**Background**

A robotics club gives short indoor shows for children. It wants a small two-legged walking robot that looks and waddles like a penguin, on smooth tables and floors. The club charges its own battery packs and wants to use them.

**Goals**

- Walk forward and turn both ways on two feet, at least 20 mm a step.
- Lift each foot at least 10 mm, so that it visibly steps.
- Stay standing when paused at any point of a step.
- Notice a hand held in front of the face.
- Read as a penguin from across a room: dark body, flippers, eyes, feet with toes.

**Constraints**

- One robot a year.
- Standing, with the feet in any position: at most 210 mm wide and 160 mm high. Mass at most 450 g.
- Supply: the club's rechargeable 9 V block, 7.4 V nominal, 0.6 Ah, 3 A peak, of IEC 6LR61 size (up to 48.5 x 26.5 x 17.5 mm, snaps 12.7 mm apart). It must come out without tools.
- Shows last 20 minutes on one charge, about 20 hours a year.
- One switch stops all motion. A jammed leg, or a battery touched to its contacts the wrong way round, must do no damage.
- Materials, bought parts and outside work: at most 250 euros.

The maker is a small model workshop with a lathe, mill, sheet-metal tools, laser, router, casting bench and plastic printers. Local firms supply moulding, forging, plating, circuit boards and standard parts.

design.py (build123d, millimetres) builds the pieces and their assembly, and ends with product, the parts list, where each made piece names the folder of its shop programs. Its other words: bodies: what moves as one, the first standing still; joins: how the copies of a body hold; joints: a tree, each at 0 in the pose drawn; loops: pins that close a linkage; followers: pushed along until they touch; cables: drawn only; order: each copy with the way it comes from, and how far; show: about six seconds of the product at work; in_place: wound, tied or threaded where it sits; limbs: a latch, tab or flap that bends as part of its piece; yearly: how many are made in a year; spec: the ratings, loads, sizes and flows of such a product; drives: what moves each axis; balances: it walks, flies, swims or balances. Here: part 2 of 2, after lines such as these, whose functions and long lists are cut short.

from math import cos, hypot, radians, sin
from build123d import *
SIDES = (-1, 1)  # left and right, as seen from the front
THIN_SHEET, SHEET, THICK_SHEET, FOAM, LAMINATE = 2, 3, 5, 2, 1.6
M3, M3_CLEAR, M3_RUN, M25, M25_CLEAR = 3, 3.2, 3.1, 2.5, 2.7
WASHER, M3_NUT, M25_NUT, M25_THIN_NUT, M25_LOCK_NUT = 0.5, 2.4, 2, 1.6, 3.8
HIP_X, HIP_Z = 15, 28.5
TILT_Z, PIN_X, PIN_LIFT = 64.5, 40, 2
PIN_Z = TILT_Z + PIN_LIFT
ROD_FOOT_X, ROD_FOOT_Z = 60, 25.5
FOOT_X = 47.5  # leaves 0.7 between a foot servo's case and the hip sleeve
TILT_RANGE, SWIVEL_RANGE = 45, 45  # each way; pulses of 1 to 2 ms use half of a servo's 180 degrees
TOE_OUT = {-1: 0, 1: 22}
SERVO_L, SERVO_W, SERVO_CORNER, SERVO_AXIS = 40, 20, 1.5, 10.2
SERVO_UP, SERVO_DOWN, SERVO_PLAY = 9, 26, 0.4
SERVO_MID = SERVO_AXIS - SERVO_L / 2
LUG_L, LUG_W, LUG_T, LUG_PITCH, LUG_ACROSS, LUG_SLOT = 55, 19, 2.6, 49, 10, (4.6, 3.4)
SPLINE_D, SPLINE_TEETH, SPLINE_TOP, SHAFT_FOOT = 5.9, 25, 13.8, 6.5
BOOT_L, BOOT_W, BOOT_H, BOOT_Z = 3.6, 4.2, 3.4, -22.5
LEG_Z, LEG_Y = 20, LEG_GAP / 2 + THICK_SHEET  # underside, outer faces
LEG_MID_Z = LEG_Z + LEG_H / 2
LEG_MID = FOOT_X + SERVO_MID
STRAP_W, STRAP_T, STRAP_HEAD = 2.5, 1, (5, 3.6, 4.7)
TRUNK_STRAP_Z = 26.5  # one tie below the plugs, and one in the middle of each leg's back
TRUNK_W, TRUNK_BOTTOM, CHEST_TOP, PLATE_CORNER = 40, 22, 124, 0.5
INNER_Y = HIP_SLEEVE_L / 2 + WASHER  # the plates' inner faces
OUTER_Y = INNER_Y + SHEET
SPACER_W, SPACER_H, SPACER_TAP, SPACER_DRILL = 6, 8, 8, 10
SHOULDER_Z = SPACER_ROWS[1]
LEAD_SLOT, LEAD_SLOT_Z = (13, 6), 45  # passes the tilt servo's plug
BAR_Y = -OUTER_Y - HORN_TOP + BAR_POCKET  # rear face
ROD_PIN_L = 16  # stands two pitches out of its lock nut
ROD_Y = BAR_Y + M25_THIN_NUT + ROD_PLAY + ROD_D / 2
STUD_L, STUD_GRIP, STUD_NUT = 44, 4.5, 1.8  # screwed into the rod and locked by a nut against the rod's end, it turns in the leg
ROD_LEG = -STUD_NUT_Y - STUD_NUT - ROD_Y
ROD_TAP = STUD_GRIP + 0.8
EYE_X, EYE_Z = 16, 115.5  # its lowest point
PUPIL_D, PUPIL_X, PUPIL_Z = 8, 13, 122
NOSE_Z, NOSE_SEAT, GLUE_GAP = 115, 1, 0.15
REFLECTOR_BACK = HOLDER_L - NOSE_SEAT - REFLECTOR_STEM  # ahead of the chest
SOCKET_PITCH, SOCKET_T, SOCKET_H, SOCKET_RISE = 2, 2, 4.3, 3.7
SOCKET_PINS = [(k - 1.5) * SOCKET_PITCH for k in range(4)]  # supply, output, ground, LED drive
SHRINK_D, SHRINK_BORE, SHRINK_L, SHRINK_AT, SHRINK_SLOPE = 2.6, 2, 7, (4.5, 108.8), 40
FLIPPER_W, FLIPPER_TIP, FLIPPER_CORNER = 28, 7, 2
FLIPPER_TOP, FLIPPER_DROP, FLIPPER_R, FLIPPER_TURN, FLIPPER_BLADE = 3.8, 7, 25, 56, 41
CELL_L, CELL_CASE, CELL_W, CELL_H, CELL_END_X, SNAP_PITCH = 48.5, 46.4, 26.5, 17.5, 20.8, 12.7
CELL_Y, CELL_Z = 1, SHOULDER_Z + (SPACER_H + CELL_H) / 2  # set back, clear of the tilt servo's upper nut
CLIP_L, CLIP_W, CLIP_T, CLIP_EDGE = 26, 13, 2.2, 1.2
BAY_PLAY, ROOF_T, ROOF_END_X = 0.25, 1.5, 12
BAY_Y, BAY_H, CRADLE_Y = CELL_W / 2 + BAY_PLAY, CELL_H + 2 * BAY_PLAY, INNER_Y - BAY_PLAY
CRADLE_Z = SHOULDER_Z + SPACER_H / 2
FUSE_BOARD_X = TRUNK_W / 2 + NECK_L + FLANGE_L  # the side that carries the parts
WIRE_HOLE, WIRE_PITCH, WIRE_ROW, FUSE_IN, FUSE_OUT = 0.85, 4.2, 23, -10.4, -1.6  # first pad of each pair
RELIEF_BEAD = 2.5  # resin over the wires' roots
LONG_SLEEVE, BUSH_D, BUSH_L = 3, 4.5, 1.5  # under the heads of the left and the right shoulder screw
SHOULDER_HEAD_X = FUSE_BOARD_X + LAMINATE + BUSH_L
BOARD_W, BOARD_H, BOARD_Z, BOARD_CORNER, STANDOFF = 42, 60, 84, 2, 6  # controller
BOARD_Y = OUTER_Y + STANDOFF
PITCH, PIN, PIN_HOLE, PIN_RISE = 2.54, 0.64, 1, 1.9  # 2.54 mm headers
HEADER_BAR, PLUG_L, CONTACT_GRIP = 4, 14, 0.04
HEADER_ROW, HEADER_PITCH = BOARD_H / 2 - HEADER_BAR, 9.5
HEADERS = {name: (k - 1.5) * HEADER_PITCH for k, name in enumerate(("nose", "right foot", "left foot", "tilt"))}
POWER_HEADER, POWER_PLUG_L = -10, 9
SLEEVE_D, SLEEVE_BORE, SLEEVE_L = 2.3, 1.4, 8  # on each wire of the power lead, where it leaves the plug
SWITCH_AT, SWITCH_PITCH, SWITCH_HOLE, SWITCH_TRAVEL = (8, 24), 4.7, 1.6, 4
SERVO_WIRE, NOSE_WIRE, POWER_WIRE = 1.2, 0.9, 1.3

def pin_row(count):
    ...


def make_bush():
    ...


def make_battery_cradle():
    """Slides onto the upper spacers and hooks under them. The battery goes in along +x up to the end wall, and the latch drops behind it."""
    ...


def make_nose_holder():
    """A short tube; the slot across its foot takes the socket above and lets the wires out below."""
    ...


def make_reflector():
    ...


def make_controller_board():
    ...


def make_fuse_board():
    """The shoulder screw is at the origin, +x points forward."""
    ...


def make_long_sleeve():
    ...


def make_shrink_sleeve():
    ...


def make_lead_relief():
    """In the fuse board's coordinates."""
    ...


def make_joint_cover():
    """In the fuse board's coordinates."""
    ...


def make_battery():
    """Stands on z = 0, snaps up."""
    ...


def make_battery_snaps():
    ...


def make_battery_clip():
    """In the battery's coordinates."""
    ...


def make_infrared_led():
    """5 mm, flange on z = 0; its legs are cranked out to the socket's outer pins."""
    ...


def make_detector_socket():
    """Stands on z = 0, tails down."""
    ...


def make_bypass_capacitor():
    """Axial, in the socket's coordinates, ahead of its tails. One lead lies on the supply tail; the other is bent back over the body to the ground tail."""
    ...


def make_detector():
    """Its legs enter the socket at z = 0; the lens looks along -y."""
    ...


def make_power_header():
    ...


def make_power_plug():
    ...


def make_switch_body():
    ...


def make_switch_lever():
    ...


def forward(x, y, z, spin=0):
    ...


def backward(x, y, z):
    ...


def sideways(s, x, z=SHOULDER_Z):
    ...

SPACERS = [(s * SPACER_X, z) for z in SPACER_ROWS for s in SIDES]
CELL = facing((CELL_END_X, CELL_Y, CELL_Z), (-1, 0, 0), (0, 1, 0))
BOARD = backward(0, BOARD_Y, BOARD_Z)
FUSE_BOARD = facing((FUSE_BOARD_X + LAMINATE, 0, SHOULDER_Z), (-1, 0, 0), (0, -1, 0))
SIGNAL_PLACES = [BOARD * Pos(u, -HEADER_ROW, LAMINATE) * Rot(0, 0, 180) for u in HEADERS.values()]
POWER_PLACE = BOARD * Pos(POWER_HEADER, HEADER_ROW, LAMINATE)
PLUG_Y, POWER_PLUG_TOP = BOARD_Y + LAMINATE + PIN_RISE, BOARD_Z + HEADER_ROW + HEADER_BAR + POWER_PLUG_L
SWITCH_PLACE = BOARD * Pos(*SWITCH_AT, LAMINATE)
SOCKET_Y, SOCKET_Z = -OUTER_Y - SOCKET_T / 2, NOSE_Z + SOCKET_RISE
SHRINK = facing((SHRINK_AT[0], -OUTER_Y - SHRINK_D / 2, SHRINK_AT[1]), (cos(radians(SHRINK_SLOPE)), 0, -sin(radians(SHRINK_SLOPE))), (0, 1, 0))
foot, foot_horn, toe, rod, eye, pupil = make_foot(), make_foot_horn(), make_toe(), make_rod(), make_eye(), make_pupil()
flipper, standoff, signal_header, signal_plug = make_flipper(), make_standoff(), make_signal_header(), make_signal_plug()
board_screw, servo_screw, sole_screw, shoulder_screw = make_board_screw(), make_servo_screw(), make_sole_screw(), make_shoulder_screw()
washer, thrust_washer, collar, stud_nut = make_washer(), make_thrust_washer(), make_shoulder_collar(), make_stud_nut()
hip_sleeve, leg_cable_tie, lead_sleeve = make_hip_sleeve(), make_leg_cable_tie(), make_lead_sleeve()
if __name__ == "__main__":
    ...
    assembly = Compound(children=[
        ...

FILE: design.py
        backward(-EYE_X, -OUTER_Y - FOAM, EYE_Z) * eye,  # Eye-1
        forward(EYE_X, -OUTER_Y, EYE_Z) * eye,  # Eye-2
        *[forward(s * PUPIL_X, -OUTER_Y - FOAM, PUPIL_Z) * pupil for s in SIDES],  # Pupil
        forward(0, NOSE_SEAT - OUTER_Y, NOSE_Z) * make_nose_holder(),  # Nose holder-1
        forward(0, -OUTER_Y - REFLECTOR_BACK, NOSE_Z) * make_reflector(),  # Reflector-1
        forward(0, 1 - OUTER_Y - REFLECTOR_BACK, NOSE_Z) * make_infrared_led(),  # Infrared LED-1
        Pos(0, SOCKET_Y, SOCKET_Z) * make_detector_socket(),  # Detector socket-1
        Pos(0, SOCKET_Y, SOCKET_Z) * make_bypass_capacitor(),  # Bypass capacitor-1
        Pos(0, SOCKET_Y, SOCKET_Z + SOCKET_H) * make_detector(),  # Detector-1
        SHRINK * make_shrink_sleeve(),  # Shrink sleeve-1
        *[sideways(s, TRUNK_W / 2) * flipper for s in SIDES],  # Flipper
        *[sideways(s, TRUNK_W / 2) * collar for s in SIDES],  # Shoulder collar
        sideways(1, FUSE_BOARD_X + LAMINATE) * make_bush(),  # Bush-1
        sideways(-1, FUSE_BOARD_X) * make_long_sleeve(),  # Long sleeve-1
        sideways(-1, FUSE_BOARD_X + LONG_SLEEVE) * shoulder_screw,  # Shoulder screw-1
        sideways(1, SHOULDER_HEAD_X) * shoulder_screw,  # Shoulder screw-2
        FUSE_BOARD * make_fuse_board(),  # Fuse board-1
        FUSE_BOARD * make_lead_relief(),  # Lead relief-1
        FUSE_BOARD * make_joint_cover(),  # Joint cover-1
        Pos(0, 0, CRADLE_Z) * make_battery_cradle(),  # Battery cradle-1
        CELL * make_battery(),  # Battery-1
        CELL * make_battery_snaps(),  # Battery snaps-1
        CELL * make_battery_clip(),  # Battery clip-1
        BOARD * make_controller_board(),  # Controller board-1
        *[backward(x, BOARD_Y + LAMINATE, z) * board_screw for x, z in SPACERS],  # Board screw
        *[place * signal_header for place in SIGNAL_PLACES],  # Signal header
        *[place * signal_plug for place in SIGNAL_PLACES],  # Signal plug
        POWER_PLACE * make_power_header(),  # Power header-1
        POWER_PLACE * make_power_plug(),  # Power plug-1
        *[Pos(x - POWER_HEADER, PLUG_Y, POWER_PLUG_TOP) * lead_sleeve for x in pin_row(2)],  # Lead sleeve
        SWITCH_PLACE * make_switch_body(),  # Switch body-1
        SWITCH_PLACE * make_switch_lever(),  # Switch lever-1
    ])


# The product

def copies(name, *numbers):
    return [f"{name}-{n}" for n in numbers]


def made(folder, material, finish, **more):
    return {"folder": folder, "material": material, "finish": finish, **more}


def bought(name, material, finish, grams, **more):
    return {"bought": name, "material": material, "finish": finish, "grams": grams, **more}


def thread(male, d, start, end):
    return {"male": male, "d": d, "pitch": {M3: 0.5, M25: 0.45}[d], "from": start, "to": end}


def put(names, way=None, travel=20):
    return {"put": names, **({"from": list(way), "travel": travel} if way else {})}


FRONT, REAR, ABOVE, BELOW = (0, -1, 0), (0, 1, 0), (0, 0, 1), (0, 0, -1)
NAME = {-1: "left", 1: "right"}
SERVO = "hobby servo standard 40 g, plastic gears, 0.33 N m and 0.21 s per 60 deg at 5 V, 1 A stalled"
BATTERY = "rechargeable 9 V block, 2 lithium polymer cells, 7.4 V, 0.6 Ah, 0.35 ohm, 3 A peak, with protection board and thermistor"
CABLE_TIE = "cable tie 2.5 x 100, nylon, 80 N"
SWITCH = "slide switch SPDT, 12.7 x 6.9, 4 mm travel, lever 4, 3 A"


def leg_copies(s):
    """A leg's copies by kind."""
    n = (s + 3) // 2
    pair, four = (2 * n - 1, 2 * n), range(4 * n - 3, 4 * n + 1)
    sides = {-1: ["Leg side-1", "Mirrored leg back-1"], 1: ["Mirrored leg side-1", "Leg back-1"]}[s]  # front, back
    return {"case": copies("Servo case", n + 1), "sides": sides, "ties": copies("Leg tie", *pair), "caps": copies("Leg cap", *pair),
            "screws": copies("Servo screw", *four), "nuts": copies("Servo nut", *four), "cable tie": copies("Leg cable tie", n)}


def rod_copies(s):
    n = (s + 3) // 2
    return {"rod": copies("Rod", n), "stud": copies("Rod stud", n), "nut": copies("Stud nut", n), "washers": copies("Washer", 2 * n - 1, 2 * n), "lock": copies("Lock nut", n + 2)}


def foot_copies(s):
    n = (s + 3) // 2
    return {"output": copies("Servo output", n + 1), "horn": copies("Foot horn", n), "foot": copies("Foot", n), "screw": copies("Horn screw", n),
            "screws": copies("Sole screw", *range(4 * n - 3, 4 * n + 1)), "toes": copies("Toe", *range(3 * n - 2, 3 * n + 1))}


TRUNK_COPIES = [
    *[f"{name}-1" for name in ("Chest plate", "Rear plate", "Servo case", "Nose holder", "Reflector", "Infrared LED", "Detector socket", "Bypass capacitor", "Detector", "Shrink sleeve",
                               "Long sleeve", "Bush", "Trunk cable tie", "Fuse board", "Lead relief", "Joint cover", "Battery cradle", "Battery", "Battery snaps", "Battery clip",
                               "Controller board", "Power header", "Power plug", "Switch body")],
    *[c for name in ("Lug screw", "Nut", "Hip bolt", "Hip sleeve", "Lock nut", "Eye", "Pupil", "Flipper", "Shoulder collar", "Shoulder screw", "Lead sleeve") for c in copies(name, 1, 2)],
    *[c for name in ("Spacer", "Chest screw", "Standoff", "Thrust washer", "Board screw", "Signal header", "Signal plug") for c in copies(name, 1, 2, 3, 4)],
    *copies("Washer", 5, 6, 7, 8)]


def leg_steps(s):
    box, shoe = leg_copies(s), foot_copies(s)
    return [
        {"group": f"{NAME[s]} shoe", "steps": [put(shoe["foot"]), put(shoe["horn"], ABOVE), put(shoe["screws"], ABOVE), put(shoe["toes"], ABOVE)]},
        {"group": f"{NAME[s]} limb", "steps": [
            put(box["sides"][:1]), put(box["ties"], REAR), put(box["nuts"], ABOVE), put(box["caps"], REAR), put(box["sides"][1:], REAR),
            {**put(box["cable tie"]), "in_place": "threaded"},  # it is drawn tight once the lead is laid
            put(box["case"] + shoe["output"], BELOW, 35), put(box["screws"], BELOW), put([f"@{NAME[s]} shoe"], BELOW), put(shoe["screw"], BELOW)]},
    ]


def rod_steps(s):
    link = rod_copies(s)
    return {"group": f"{NAME[s]} link", "steps": [put(link["rod"]), put(link["stud"], REAR), put(link["nut"], REAR, 45), put(link["washers"][:1], REAR, 45)]}


def hinge(name, on, moves, at, axis, **more):
    return {"name": name, "type": "hinge", "on": on, "moves": moves, "at": at, "axis": axis, **more}


def swivel_range(s):
    return [-SWIVEL_RANGE - TOE_OUT[s], SWIVEL_RANGE - TOE_OUT[s]]


def wire(d, colour, points):
    return {"d": d, "finish": f"{colour} plastic", "through": [[body, list(at), *[list(w) for w in way]] for body, at, *way in points]}


def lane(points, steps):
    """One wire's way, so many steps off the lead's middle. A point is (body, place, step from one wire to the next), and may end in a direction."""
    return [(body, Vector(at) + Vector(step) * steps, *way) for body, at, step, *way in points]


def flat_lead(d, colours, points, starts=((), (), ()), ends=((), (), ())):
    """Wires side by side, each between a start and an end of its own."""
    middle = (len(colours) - 1) / 2
    return [wire(d, colour, [*starts[k], *lane(points, k - middle), *ends[k]]) for k, colour in enumerate(colours)]


SERVO_COLOURS = ("yellow", "red", "dark brown")
PLUG_Z = BOARD_Z - HEADER_ROW - HEADER_BAR - PLUG_L  # the mouths; the crimps lie 2 further in
BOOT_END = SERVO_AXIS + BOOT_L


def into_plug(name):
    return [("trunk", (-HEADERS[name], PLUG_Y, PLUG_Z + z), (PITCH, 0, 0), ABOVE) for z in (0, 2)]


def foot_lead(s):
    """It loops out of the leg's end and is tied to the leg's back. From there it hangs in a bow 46 long, under the hip, to the tie on the rear plate:
    only this bow flexes, to a radius of five wires at the least, and the crimps lie behind the tie."""
    body, flat, on_edge = f"{NAME[s]} leg", (0, 0, SERVO_WIRE), (0, -s * SERVO_WIRE, 0)
    on_leg, on_plate = LEG_Y + SERVO_WIRE / 2, OUTER_Y + 1.5 * SERVO_WIRE
    loop = [(body, (s * (FOOT_X + BOOT_END), 0, LEG_Z - BOOT_Z), (0, 1.3, 0), (s, 0, 0)), (body, (s * 66.5, 0.5, 40.5), (0, 1.3, 0)), (body, (s * 68.5, 2.5, 35), (0, 1.2, 0.4)),
            (body, (s * 67.5, 7.5, 28.5), (0, 0.8, 1)), (body, (s * 67.5, 17, LEG_MID_Z), flat, REAR), (body, (s * ROD_FOOT_X, 24, LEG_MID_Z), flat, (-s, 0, 0))]
    leg_tie = [(body, (s * (LEG_MID + e * STRAP_W), on_leg, LEG_MID_Z), flat, (-s, 0, 0)) for e in (1, -1)]
    bow = [(body, (s * 28, 17.5, 24.5), (0, -s * 0.2, 1.2)), ("trunk", (s * 18, 20.5, 17.5), (0, -s * 0.9, 0.9)), ("trunk", (s * 9, 22, 15), on_edge), ("trunk", (s * 2.5, 21.5, 19), on_edge)]
    trunk_tie = [("trunk", (s * SERVO_WIRE / 2, on_plate, TRUNK_STRAP_Z + e * 2), on_edge, ABOVE) for e in SIDES]
    return flat_lead(SERVO_WIRE, SERVO_COLOURS, loop + leg_tie + bow + trunk_tie + into_plug(f"{NAME[s]} foot"))


BEHIND_PLATE = OUTER_Y + 2


def under_plug(name):
    """Down behind the rear plate, and round into the plug."""
    x, r = -HEADERS[name], (PLUG_Y - BEHIND_PLATE) / 2
    return [("trunk", (x, BEHIND_PLATE, PLUG_Z), (1.6, 0, 0), BELOW), ("trunk", (x, PLUG_Y - r, PLUG_Z - r), (2.1, 0, 0), REAR), *into_plug(name)]


TILT_LEAD_Y = -OUTER_Y - BOOT_Z
TILT_LEAD = flat_lead(SERVO_WIRE, SERVO_COLOURS, [
    ("trunk", (0, TILT_LEAD_Y, TILT_Z - BOOT_END), (1.3, 0, 0), BELOW), ("trunk", (0, TILT_LEAD_Y + 6, LEAD_SLOT_Z), (1.3, 0, 0), REAR),
    ("trunk", (-1, INNER_Y + SHEET / 2, LEAD_SLOT_Z), (1, 0, -0.8)), ("trunk", (-8, BEHIND_PLATE + 1, LEAD_SLOT_Z + 1), (0, 0, -1.3), (-1, 0, 0)), *under_plug("tilt")])

ON_CHEST = -OUTER_Y - 1
NOSE_RUN = [
    ("trunk", (15, ON_CHEST, 83), (1, 0, 0.2)), ("trunk", (19, ON_CHEST - 0.3, 76), (0.5, 0, 0.9)), ("trunk", (23.5, ON_CHEST + 1.5, 73.5), (0, 0, 1)),
    ("trunk", (24.5, -10, 69.5), (0, 0, 1), REAR), ("trunk", (23.5, 15, 72), (0, 0, 1), REAR), ("trunk", (17, BEHIND_PLATE, 73), (0, 0, 1), (-1, 0, 0)),
    ("trunk", (10.5, BEHIND_PLATE, 65), (-1, 0, 0), BELOW), ("trunk", (11.5, BEHIND_PLATE, 50), (0, 1.2, 0))]
LUG_TOP = TILT_Z - SERVO_MID + LUG_L / 2
NOSE_STARTS = [  # red runs down to the servo and round its lug; blue and black pass through the sleeve
    [("trunk", (SOCKET_PINS[0], SOCKET_Y, NOSE_Z), BELOW), ("trunk", (0, ON_CHEST, 107), BELOW), ("trunk", (4, ON_CHEST, LUG_TOP + 0.7), (1, 0, 0)),
     ("trunk", (8, ON_CHEST, LUG_TOP + 0.7), (1, 0, 0)), ("trunk", (11.4, ON_CHEST, LUG_TOP - 2.7), BELOW), ("trunk", (11.5, ON_CHEST, 93))],
    *[[("trunk", (pin, SOCKET_Y, NOSE_Z), BELOW), *[("trunk", (SHRINK * Pos(0, across, along)).position, Plane(SHRINK).z_dir) for along in (0, SHRINK_L)], ("trunk", (x, ON_CHEST - 1, 97))]
      for pin, across, x in ((SOCKET_PINS[1], -NOSE_WIRE / 2, 12.2), (SOCKET_PINS[2], NOSE_WIRE / 2, 13.2))]]
NOSE_ENDS = [lane(under_plug("nose"), steps) for steps in (0, -1, 1)]  # red takes the middle pin, as in a servo's plug
NOSE_LEAD = flat_lead(NOSE_WIRE, ("red", "blue", "black"), NOSE_RUN, NOSE_STARTS, NOSE_ENDS)

CLIP_X, PAD_Z = CELL_END_X - CELL_L - CLIP_T / 2, SHOULDER_Z + WIRE_ROW
OVER_ROOF = CRADLE_Z + BAY_H + ROOF_T + POWER_WIRE
IN_Y, OUT_Y = -FUSE_IN - WIRE_PITCH / 2, -FUSE_OUT - WIRE_PITCH / 2
CELL_LEAD = flat_lead(POWER_WIRE, ("red", "black"), [
    ("trunk", (CLIP_X, 8, CELL_Z + CLIP_W / 2 - 0.5), (0, 1.4, 0), ABOVE), ("trunk", (-23, 8, 120.5), (0, 1.4, 0)), ("trunk", (-4, 10, 122), (0, 1.4, 0)),
    ("trunk", (10, IN_Y, OVER_ROOF), (0, 3, 0)), *[("trunk", (FUSE_BOARD_X - x, IN_Y, PAD_Z), (0, WIRE_PITCH, 0), (1, 0, 0)) for x in (RELIEF_BEAD, 0)]])
POWER_LEAD = flat_lead(POWER_WIRE, ("red", "black"), [
    *[("trunk", (FUSE_BOARD_X - x, OUT_Y, PAD_Z), (0, WIRE_PITCH, 0), (-1, 0, 0)) for x in (0, RELIEF_BEAD)], ("trunk", (11, -5, OVER_ROOF), (0, 2, 0)), ("trunk", (-2, -10, OVER_ROOF), (0, 1.4, 0)),
    ("trunk", (-10, -5, 122), (1, 1, 0)), ("trunk", (-6, 6, 129.5), (1, 0.5, -0.9)), ("trunk", (4, 20, 135.5), (1, -1, 0)),
    *[("trunk", (-POWER_HEADER, PLUG_Y, POWER_PLUG_TOP + z), (PITCH, 0, 0), BELOW) for z in (SLEEVE_L, -2)]])

product = {
    "name": "Penguin biped walking robot",
    "yearly": 1,
    "balances": True,  # it walks, lifting each foot in turn; the gait is static and open-loop, with no sensor for balance
    "pieces": {
        "Chest plate": made("chest_plate", "PVC", "black plastic"),
        "Rear plate": made("rear_plate", "PVC", "black plastic"),
        "Spacer": made("spacer", "aluminium 6061-T6", "aluminium", threads=[
            *[thread(False, M3, [0, end * INNER_Y, 0], [0, end * (INNER_Y - SPACER_TAP), 0]) for end in SIDES], thread(False, M3, [-SPACER_W / 2, 0, 0], [SPACER_W / 2, 0, 0])]),
        "Crossbar": made("crossbar", "PVC", "black plastic"),
        "Rod": made("rod", "brass C260", "brass", threads=[thread(False, M3, [0, 0, ROD_LEG], [0, 0, ROD_LEG - ROD_TAP])]),
        "Leg side": made("leg_side", "PVC", "black plastic"),
        "Mirrored leg side": made("mirrored_leg_side", "PVC", "black plastic"),
        "Leg back": made("leg_back", "PVC", "black plastic"),
        "Mirrored leg back": made("mirrored_leg_back", "PVC", "black plastic"),
        "Hip sleeve": made("hip_sleeve", "brass C260", "brass"),
        "Leg tie": made("leg_tie", "PVC", "black plastic"),
        "Leg cap": made("leg_cap", "PVC", "black plastic"),
        "Foot": made("foot", "PVC", "black plastic"),
        "Toe": made("toe", "foam", "#e8b23c foam"),
        "Eye": made("eye", "foam", "white foam"),
        "Pupil": made("pupil", "foam", "black foam"),
        "Flipper": made("flipper", "foam", "black foam"),
        "Shoulder collar": made("shoulder_collar", "aluminium 6061-T6", "aluminium"),
        "Bush": made("bush", "aluminium 6061-T6", "aluminium"),
        "Battery cradle": made("battery_cradle", "PA12", "black plastic"),
        "Nose holder": made("nose_holder", "PVC", "black plastic"),
        "Reflector": made("reflector", "aluminium 6061-T6", "polished aluminium"),
        "Controller board": made("controller_board", "FR4", "green"),
        "Fuse board": made("fuse_board", "FR4", "#c98a5a plastic"),
        "Servo case": bought(SERVO, "PA6-GF30", "black plastic", 38.8),
        "Servo output": bought(SERVO, "PA6", "black plastic", 1.2, threads=[thread(False, M25, [0, 0, SPLINE_TOP], [0, 0, SPLINE_TOP - 6.5])]),
        "Tilt horn": bought("servo horn, 25 teeth, two arms", "PA6", "black plastic", 0.6),
        "Foot horn": bought("servo horn, 25 teeth, four arms", "PA6", "black plastic", 1),
        "Battery": bought(BATTERY, "plastic case with cells", "black plastic", 29),
        "Battery snaps": bought(BATTERY, "nickel steel", "nickel", 1),
        "Battery clip": bought("snap clip for a 9 V battery, with leads", "PVC", "black plastic", 2.4),
        "Infrared LED": bought("infrared LED 5 mm, 940 nm, 100 mA", "epoxy", "#6a6478 plastic", 0.3),
        "Detector": bought("modulated infrared detector IS471F with LED driver, 5 V", "epoxy", "black plastic", 0.2),
        "Detector socket": bought("pin socket 1x4, 2 mm pitch, 4.3 mm high", "PBT with brass contacts", "black plastic", 0.15),
        "Bypass capacitor": bought("ceramic capacitor 1 uF 25 V X7R, axial, 4.3 x 2.4", "epoxy-coated ceramic", "#c8962e plastic", 0.1),
        "Leg cable tie": bought(CABLE_TIE, "pa66", "black plastic", 0.15, flexible=True),
        "Trunk cable tie": bought(CABLE_TIE, "pa66", "black plastic", 0.15, flexible=True),
        "Signal header": bought("keyed pin header 1x3, 2.54 mm pitch, angled, 3 A", "PBT with brass pins", "black plastic", 0.3),
        "Power header": bought("keyed pin header 1x2, 2.54 mm pitch, angled, 3 A", "PBT with brass pins", "black plastic", 0.2),
        "Signal plug": bought("keyed crimp plug 1x3, 2.54 mm pitch, 3 A", "PBT with brass contacts", "black plastic", 0.4),
        "Power plug": bought("keyed crimp plug 1x2, 2.54 mm pitch, 3 A", "PBT with brass contacts", "black plastic", 0.3),
        "Switch body": bought(SWITCH, "zinc steel", "zinc steel", 1.5),
        "Switch lever": bought(SWITCH, "acetal (POM)", "black plastic", 0.3),
        "Standoff": bought("male-female hexagon standoff M3 x 6 + 8, 5.5 across flats, brass", "brass", "brass", 1.5,
                           threads=[thread(True, M3, [0, 0, 0], [0, 0, -8]), thread(False, M3, [0, 0, STANDOFF], [0, 0, STANDOFF - 4.5])]),
        "Chest screw": bought("slotted cheese head screw ISO 1207 M3 x 10", "steel", "zinc steel", 0.8, threads=[thread(True, M3, [0, 0, 0], [0, 0, -10])]),
        "Lug screw": bought("slotted cheese head screw ISO 1207 M3 x 8", "steel", "zinc steel", 0.7, threads=[thread(True, M3, [0, 0, 0], [0, 0, -8])]),
        "Hip bolt": bought("slotted cheese head screw DIN 84 M3 x 45", "steel", "zinc steel", 2.3, threads=[thread(True, M3, [0, 0, 0], [0, 0, -45])]),
        "Rod pin": bought(f"slotted pan head screw ISO 1580 M2.5 x {ROD_PIN_L}", "steel", "zinc steel", 0.7, threads=[thread(True, M25, [0, 0, 0], [0, 0, -ROD_PIN_L])]),
        "Pin nut": bought("hexagon thin nut DIN 439 M2.5, 1.6 high", "steel", "zinc steel", 0.2, threads=[thread(False, M25, [0, 0, 0], [0, 0, M25_THIN_NUT])]),
        "Stud nut": bought("hexagon thin nut DIN 439 M3, 1.8 high", "steel", "zinc steel", 0.3, threads=[thread(False, M3, [0, 0, 0], [0, 0, STUD_NUT])]),
        "Pin lock nut": bought("nylon-insert lock nut DIN 985 M2.5, 3.8 high", "steel", "zinc steel", 0.35, threads=[thread(False, M25, [0, 0, 0], [0, 0, M25_LOCK_NUT])]),
        "Long sleeve": bought("round spacer M3 x 3, bore 3.2, outside 6, nylon", "PA6", "black plastic", 0.07),
        "Shrink sleeve": bought("heat-shrink tubing, 2:1", "polyolefin", "black plastic", 0.02),
        "Lead sleeve": bought("heat-shrink tubing, 2:1", "polyolefin", "black plastic", 0.02),
        "Lead relief": bought("epoxy resin, two-part", "epoxy resin", "clear", 0.1),
        "Joint cover": bought("epoxy resin, two-part", "epoxy resin", "clear", 0.1),
        "Rod stud": {"bought": f"ROD M3x{STUD_L}"},
        "Board screw": {"bought": "ISO7045 M3x5"},
        "Servo screw": {"bought": "ISO7045 M2.5x6", "finish": "blackened steel"},
        "Crossbar screw": {"bought": "ISO7045 M2.5x8", "finish": "blackened steel"},
        "Horn screw": {"bought": "ISO7045 M2.5x6"},
        "Sole screw": {"bought": "TAPPING 2.2x6.5", "finish": "blackened steel"},
        "Shoulder screw": {"bought": "ISO4762 M3x12", "finish": "blackened steel"},
        "Nut": {"bought": "ISO4032 M3"},
        "Lock nut": {"bought": "ISO10511 M3", "finish": "zinc steel"},
        "Small nut": {"bought": "ISO4032 M2.5", "finish": "zinc steel"},
        "Servo nut": {"bought": "ISO4032 M2.5", "finish": "blackened steel"},
        "Washer": {"bought": "ISO7089 M3", "finish": "zinc steel"},
        "Thrust washer": {"bought": "ISO7089 M3", "finish": "zinc steel"},
    },
    "bodies": {
        **{f"{NAME[s]} foot": sum(foot_copies(s).values(), []) for s in SIDES[::-1]},
        **{f"{NAME[s]} leg": sum(leg_copies(s).values(), []) for s in SIDES[::-1]},
        "trunk": TRUNK_COPIES,
        "crossbar": ["Crossbar-1", "Tilt horn-1", "Servo output-1", "Crossbar screw-1", *[c for name in ("Rod pin", "Small nut", "Pin nut", "Pin lock nut") for c in copies(name, 1, 2)]],
        **{f"{NAME[s]} rod": sum(rod_copies(s).values(), []) for s in SIDES},
        "switch lever": ["Switch lever-1"],
    },
    "joins": [
        *[[cross, side, "glue"] for box in map(leg_copies, SIDES) for cross in box["ties"] + box["caps"] for side in box["sides"]],
        *[[nut, box["ties"][k // 2], "glue"] for box in map(leg_copies, SIDES) for k, nut in enumerate(box["nuts"])],
        *[[toe, shoe["foot"][0], "glue"] for shoe in map(foot_copies, SIDES) for toe in shoe["toes"]],
        *[[f"Eye-{n}", "Chest plate-1", "glue"] for n in (1, 2)],
        *[[f"Pupil-{n}", f"Eye-{n}", "glue"] for n in (1, 2)],
        ["Nose holder-1", "Chest plate-1", "glue"], ["Reflector-1", "Nose holder-1", "glue"], ["Infrared LED-1", "Reflector-1", "glue"],
        ["Detector socket-1", "Chest plate-1", "glue"], ["Detector socket-1", "Infrared LED-1", "solder"], ["Lead relief-1", "Fuse board-1", "glue"],
        ["Joint cover-1", "Fuse board-1", "glue"], ["Battery-1", "Battery cradle-1", "snap"],  # the barb stands behind the case's rim
        ["Bypass capacitor-1", "Detector socket-1", "solder"],
        *[[box["cable tie"][0], box["sides"][1], "tie"] for box in map(leg_copies, SIDES)], ["Trunk cable tie-1", "Rear plate-1", "tie"],
        ["Battery snaps-1", "Battery-1", "crimp"],  # as sold
        *[[name, "Controller board-1", "solder"] for name in (*copies("Signal header", 1, 2, 3, 4), "Power header-1", "Switch body-1")],
        *[[f"Signal plug-{n}", f"Signal header-{n}", "press"] for n in (1, 2, 3, 4)], ["Power plug-1", "Power header-1", "press"],
        ["Detector-1", "Detector socket-1", "press"], ["Battery clip-1", "Battery snaps-1", "press"],
    ],
    # Hips and rod pins have no range here; the rods keep the hips within 45 degrees each way and the pins within 40
    "joints": [
        hinge("right swivel", "right foot", "right leg", [FOOT_X, 0, LEG_Z - SERVO_UP], BELOW, range=swivel_range(1)),
        hinge("right hip", "right leg", "trunk", [HIP_X, 0, HIP_Z], REAR),
        hinge("left hip", "trunk", "left leg", [-HIP_X, 0, HIP_Z], FRONT),
        hinge("left swivel", "left leg", "left foot", [-FOOT_X, 0, LEG_Z - SERVO_UP], ABOVE, range=swivel_range(-1)),
        hinge("tilt", "trunk", "crossbar", [0, BAR_Y, TILT_Z], FRONT, range=[-TILT_RANGE, TILT_RANGE]),
        *[hinge(f"{NAME[s]} rod pin", "crossbar", f"{NAME[s]} rod", [s * PIN_X, ROD_Y, PIN_Z], FRONT) for s in SIDES],
        {"name": "power", "type": "slide", "on": "trunk", "moves": "switch lever", "at": [-SWITCH_AT[0], BOARD_Y + LAMINATE + 8, BOARD_Z + SWITCH_AT[1]], "axis": [-1, 0, 0],
         "range": [0, SWITCH_TRAVEL]},  # 0 is on
    ],
    "loops": [{"between": [f"{NAME[s]} rod", f"{NAME[s]} leg"], "at": [s * ROD_FOOT_X, 0, ROD_FOOT_Z], "axis": FRONT} for s in SIDES],
    # A rising leg lifts the foam flipper that hangs over it; the foam bends all along its curve, not at one line
    "limbs": [{"name": f"{NAME[s]} flipper", "of": f"Flipper-{n}", "box": [[FLIPPER_DROP, -FLIPPER_W, -1], [80, FLIPPER_W, 60]], "at": [s * (TRUNK_W + FOAM) / 2, 0, SHOULDER_Z - FLIPPER_DROP],
               "axis": [0, -s, 0], "range": [0, 40]} for n, s in enumerate(SIDES, 1)],
    "followers": [{"joint": f"{NAME[s]} flipper", "between": [f"{NAME[s]} flipper", f"Servo case-{n + 1}"], "toward": -1} for n, s in enumerate(SIDES, 1)],
    "drives": [{"joint": joint, "by": [f"Servo case-{n}", f"Servo output-{n}"], "rated": 0.11, "peak": 0.33, "speed": 280, "brake": False}
               for n, joint in enumerate(("tilt", "left swivel", "right swivel"), 1)],
    # Rails
    #   7.4 V, 3 A peak: battery, clip lead, fuse board (resettable fuse, crowbar diode), power lead, controller J1, slide switch SW1; 0.6 ohm in all.
    #     Walking takes about 0.25 A, the start of both foot servos 1.7 A (6.4 V left), and all three stalled 2.9 A (5.7 V left).
    #     The fuse holds 0.75 A and trips at 1.5 A within seconds; the battery's own protection cuts a short at the snaps.
    #   5 V, 3 A for the servos: step-down converter U1 behind the switch, which needs 5.5 V at full load.
    #     U2 starts it, and stops it when shunt R7, read by amplifier U4 at 0.4 V an ampere, shows over 0.7 A for a second (a jammed servo) or the resting battery falls to 7 V.
    #     R12 and R11 halve U2's 5 V, so U1's enable pin stays under its supply when that sinks at switch-off.
    #   5 V, 15 mA for logic and nose: low-dropout regulator U3 behind D1 and C4, which carry it for 30 ms on their own.
    # Loads
    #   Tilt servo, 1 A stalled, with its own bridge and potentiometer: pulse from U2 PA4, header J5, tilt lead through the rear plate.
    #   Right and left foot servos, 1 A each: pulses from PA6 and PA5, headers J3 and J4, leads behind the legs, tied to leg and rear plate.
    #   Nose detector, which pulses the LED itself (55 mA, one sixteenth of the time, 5 mW): input PB2, header J2, red, blue and black lead over the chest;
    #     the 1 uF across its socket's supply and ground tails feeds the pulses' edges.
    #   J2 to J5 share one pin-out: signal, 5 V, ground.
    #   The slide switch is the stop: it cuts every drive. There are no brakes.
    "cables": [*foot_lead(-1), *foot_lead(1), *TILT_LEAD, *NOSE_LEAD, *CELL_LEAD, *POWER_LEAD],
    "order": [
        put(["Rear plate-1"]), put(copies("Spacer", 1, 2, 3, 4), FRONT), put(copies("Standoff", 1, 2, 3, 4), REAR), put(["Battery cradle-1"], FRONT, 35),
        put(copies("Washer", 6, 8), REAR), put(copies("Hip bolt", 1, 2), REAR, 50), put(copies("Thrust washer", 2, 4), FRONT, 45), put(copies("Hip sleeve", 1, 2), FRONT, 45),
        *leg_steps(-1), put(["@left limb"], FRONT, 70), *leg_steps(1), put(["@right limb"], FRONT, 70), put(copies("Thrust washer", 1, 3), FRONT),
        {"group": "socket", "steps": [put(["Detector socket-1"]), put(["Bypass capacitor-1"], FRONT)]},
        {"group": "nose", "steps": [put(["Reflector-1"]), put(["Infrared LED-1"], REAR), put(["Nose holder-1"], REAR), put(["@socket"], REAR), put(["Detector-1"], ABOVE)]},
        {"group": "chest", "steps": [put(["Chest plate-1"]), put(["Servo case-1", "Servo output-1"], FRONT, 35), put(copies("Lug screw", 1, 2), FRONT),
                                     put(copies("Nut", 1, 2), REAR, 30), put(["@nose"], FRONT),
                                     put(["Shrink sleeve-1"], FRONT)]},  # the sleeve comes with the nose lead, shrunk onto it

        put(["@chest"], FRONT, 45), put(copies("Chest screw", 1, 2, 3, 4), FRONT), put(copies("Washer", 5, 7), FRONT), put(copies("Lock nut", 1, 2), FRONT),
        put(["Tilt horn-1"], FRONT), rod_steps(-1), rod_steps(1),
        {"group": "linkage", "steps": [put(["Crossbar-1"]), put(copies("Small nut", 1, 2), FRONT), put(copies("Rod pin", 1, 2), FRONT), put(copies("Pin nut", 1, 2), REAR),
                                       put(["@left link"], REAR), put(["@right link"], REAR), put(copies("Pin lock nut", 1, 2), REAR)]},
        put(["@linkage"], FRONT, 45), put(["Crossbar screw-1"], FRONT), put(copies("Washer", 2, 4), REAR), put(copies("Lock nut", 3, 4), REAR),
        {"group": "controller", "steps": [put(["Controller board-1"]), put([*copies("Signal header", 1, 2, 3, 4), "Power header-1"], REAR), put(["Switch body-1", "Switch lever-1"], REAR)]},
        put(["@controller"], REAR), put(copies("Board screw", 1, 2, 3, 4), REAR), put(copies("Signal plug", 1, 2, 3, 4), BELOW, 8), put(["Power plug-1"], ABOVE, 8),
        {**put(["Trunk cable tie-1"]), "in_place": "tied"},
        *[put([name], ABOVE) for name in copies("Lead sleeve", 1, 2)],  # the sleeves come with the power lead, shrunk onto it
        {"group": "fuse", "steps": [put(["Fuse board-1"]), *[{**put([resin]), "in_place": "poured"} for resin in ("Lead relief-1", "Joint cover-1")]]},
        # A shoulder screw has thread in its spacer only, so its head draws up the whole stack; the cradle's peg holds the fuse board meanwhile
        *[put([name], (-1, 0, 0)) for name in ("Flipper-1", "Shoulder collar-1", "Long sleeve-1", "Shoulder screw-1")],
        *[put([name], (1, 0, 0)) for name in ("Flipper-2", "Shoulder collar-2", "@fuse", "Bush-1", "Shoulder screw-2")],
        put(["Battery-1", "Battery snaps-1"], (-1, 0, 0), 55), put(["Battery clip-1"], (-1, 0, 0)),
        put(copies("Eye", 1, 2), FRONT), put(copies("Pupil", 1, 2), FRONT),
    ],
    # Lean, settle, swivel both feet one way, lean over and swivel them back. The leaning robot rocks on two rims up to a tilt of 38 degrees
    # and then drops onto one sole; at full tilt its centre of mass is 12 inside that sole and the other foot 14 off the floor.
    "show": [
        {"move": {"tilt": TILT_RANGE}, "seconds": 0.6}, {"move": {"tilt": TILT_RANGE}, "seconds": 0.4},
        {"move": {"right swivel": -35, "left swivel": -35}, "seconds": 0.6},
        {"move": {"tilt": -TILT_RANGE}, "seconds": 0.9}, {"move": {"tilt": -TILT_RANGE}, "seconds": 0.4},
        {"move": {"right swivel": 20, "left swivel": 20}, "seconds": 0.8},
        {"move": {"tilt": TILT_RANGE}, "seconds": 0.9}, {"move": {"tilt": TILT_RANGE}, "seconds": 0.4},
        {"move": {"right swivel": 0, "left swivel": 0}, "seconds": 0.5},
        {"move": {"tilt": 0}, "seconds": 0.6},
    ],
    "spec": {"grams": 370, "volts": 7.4},
}
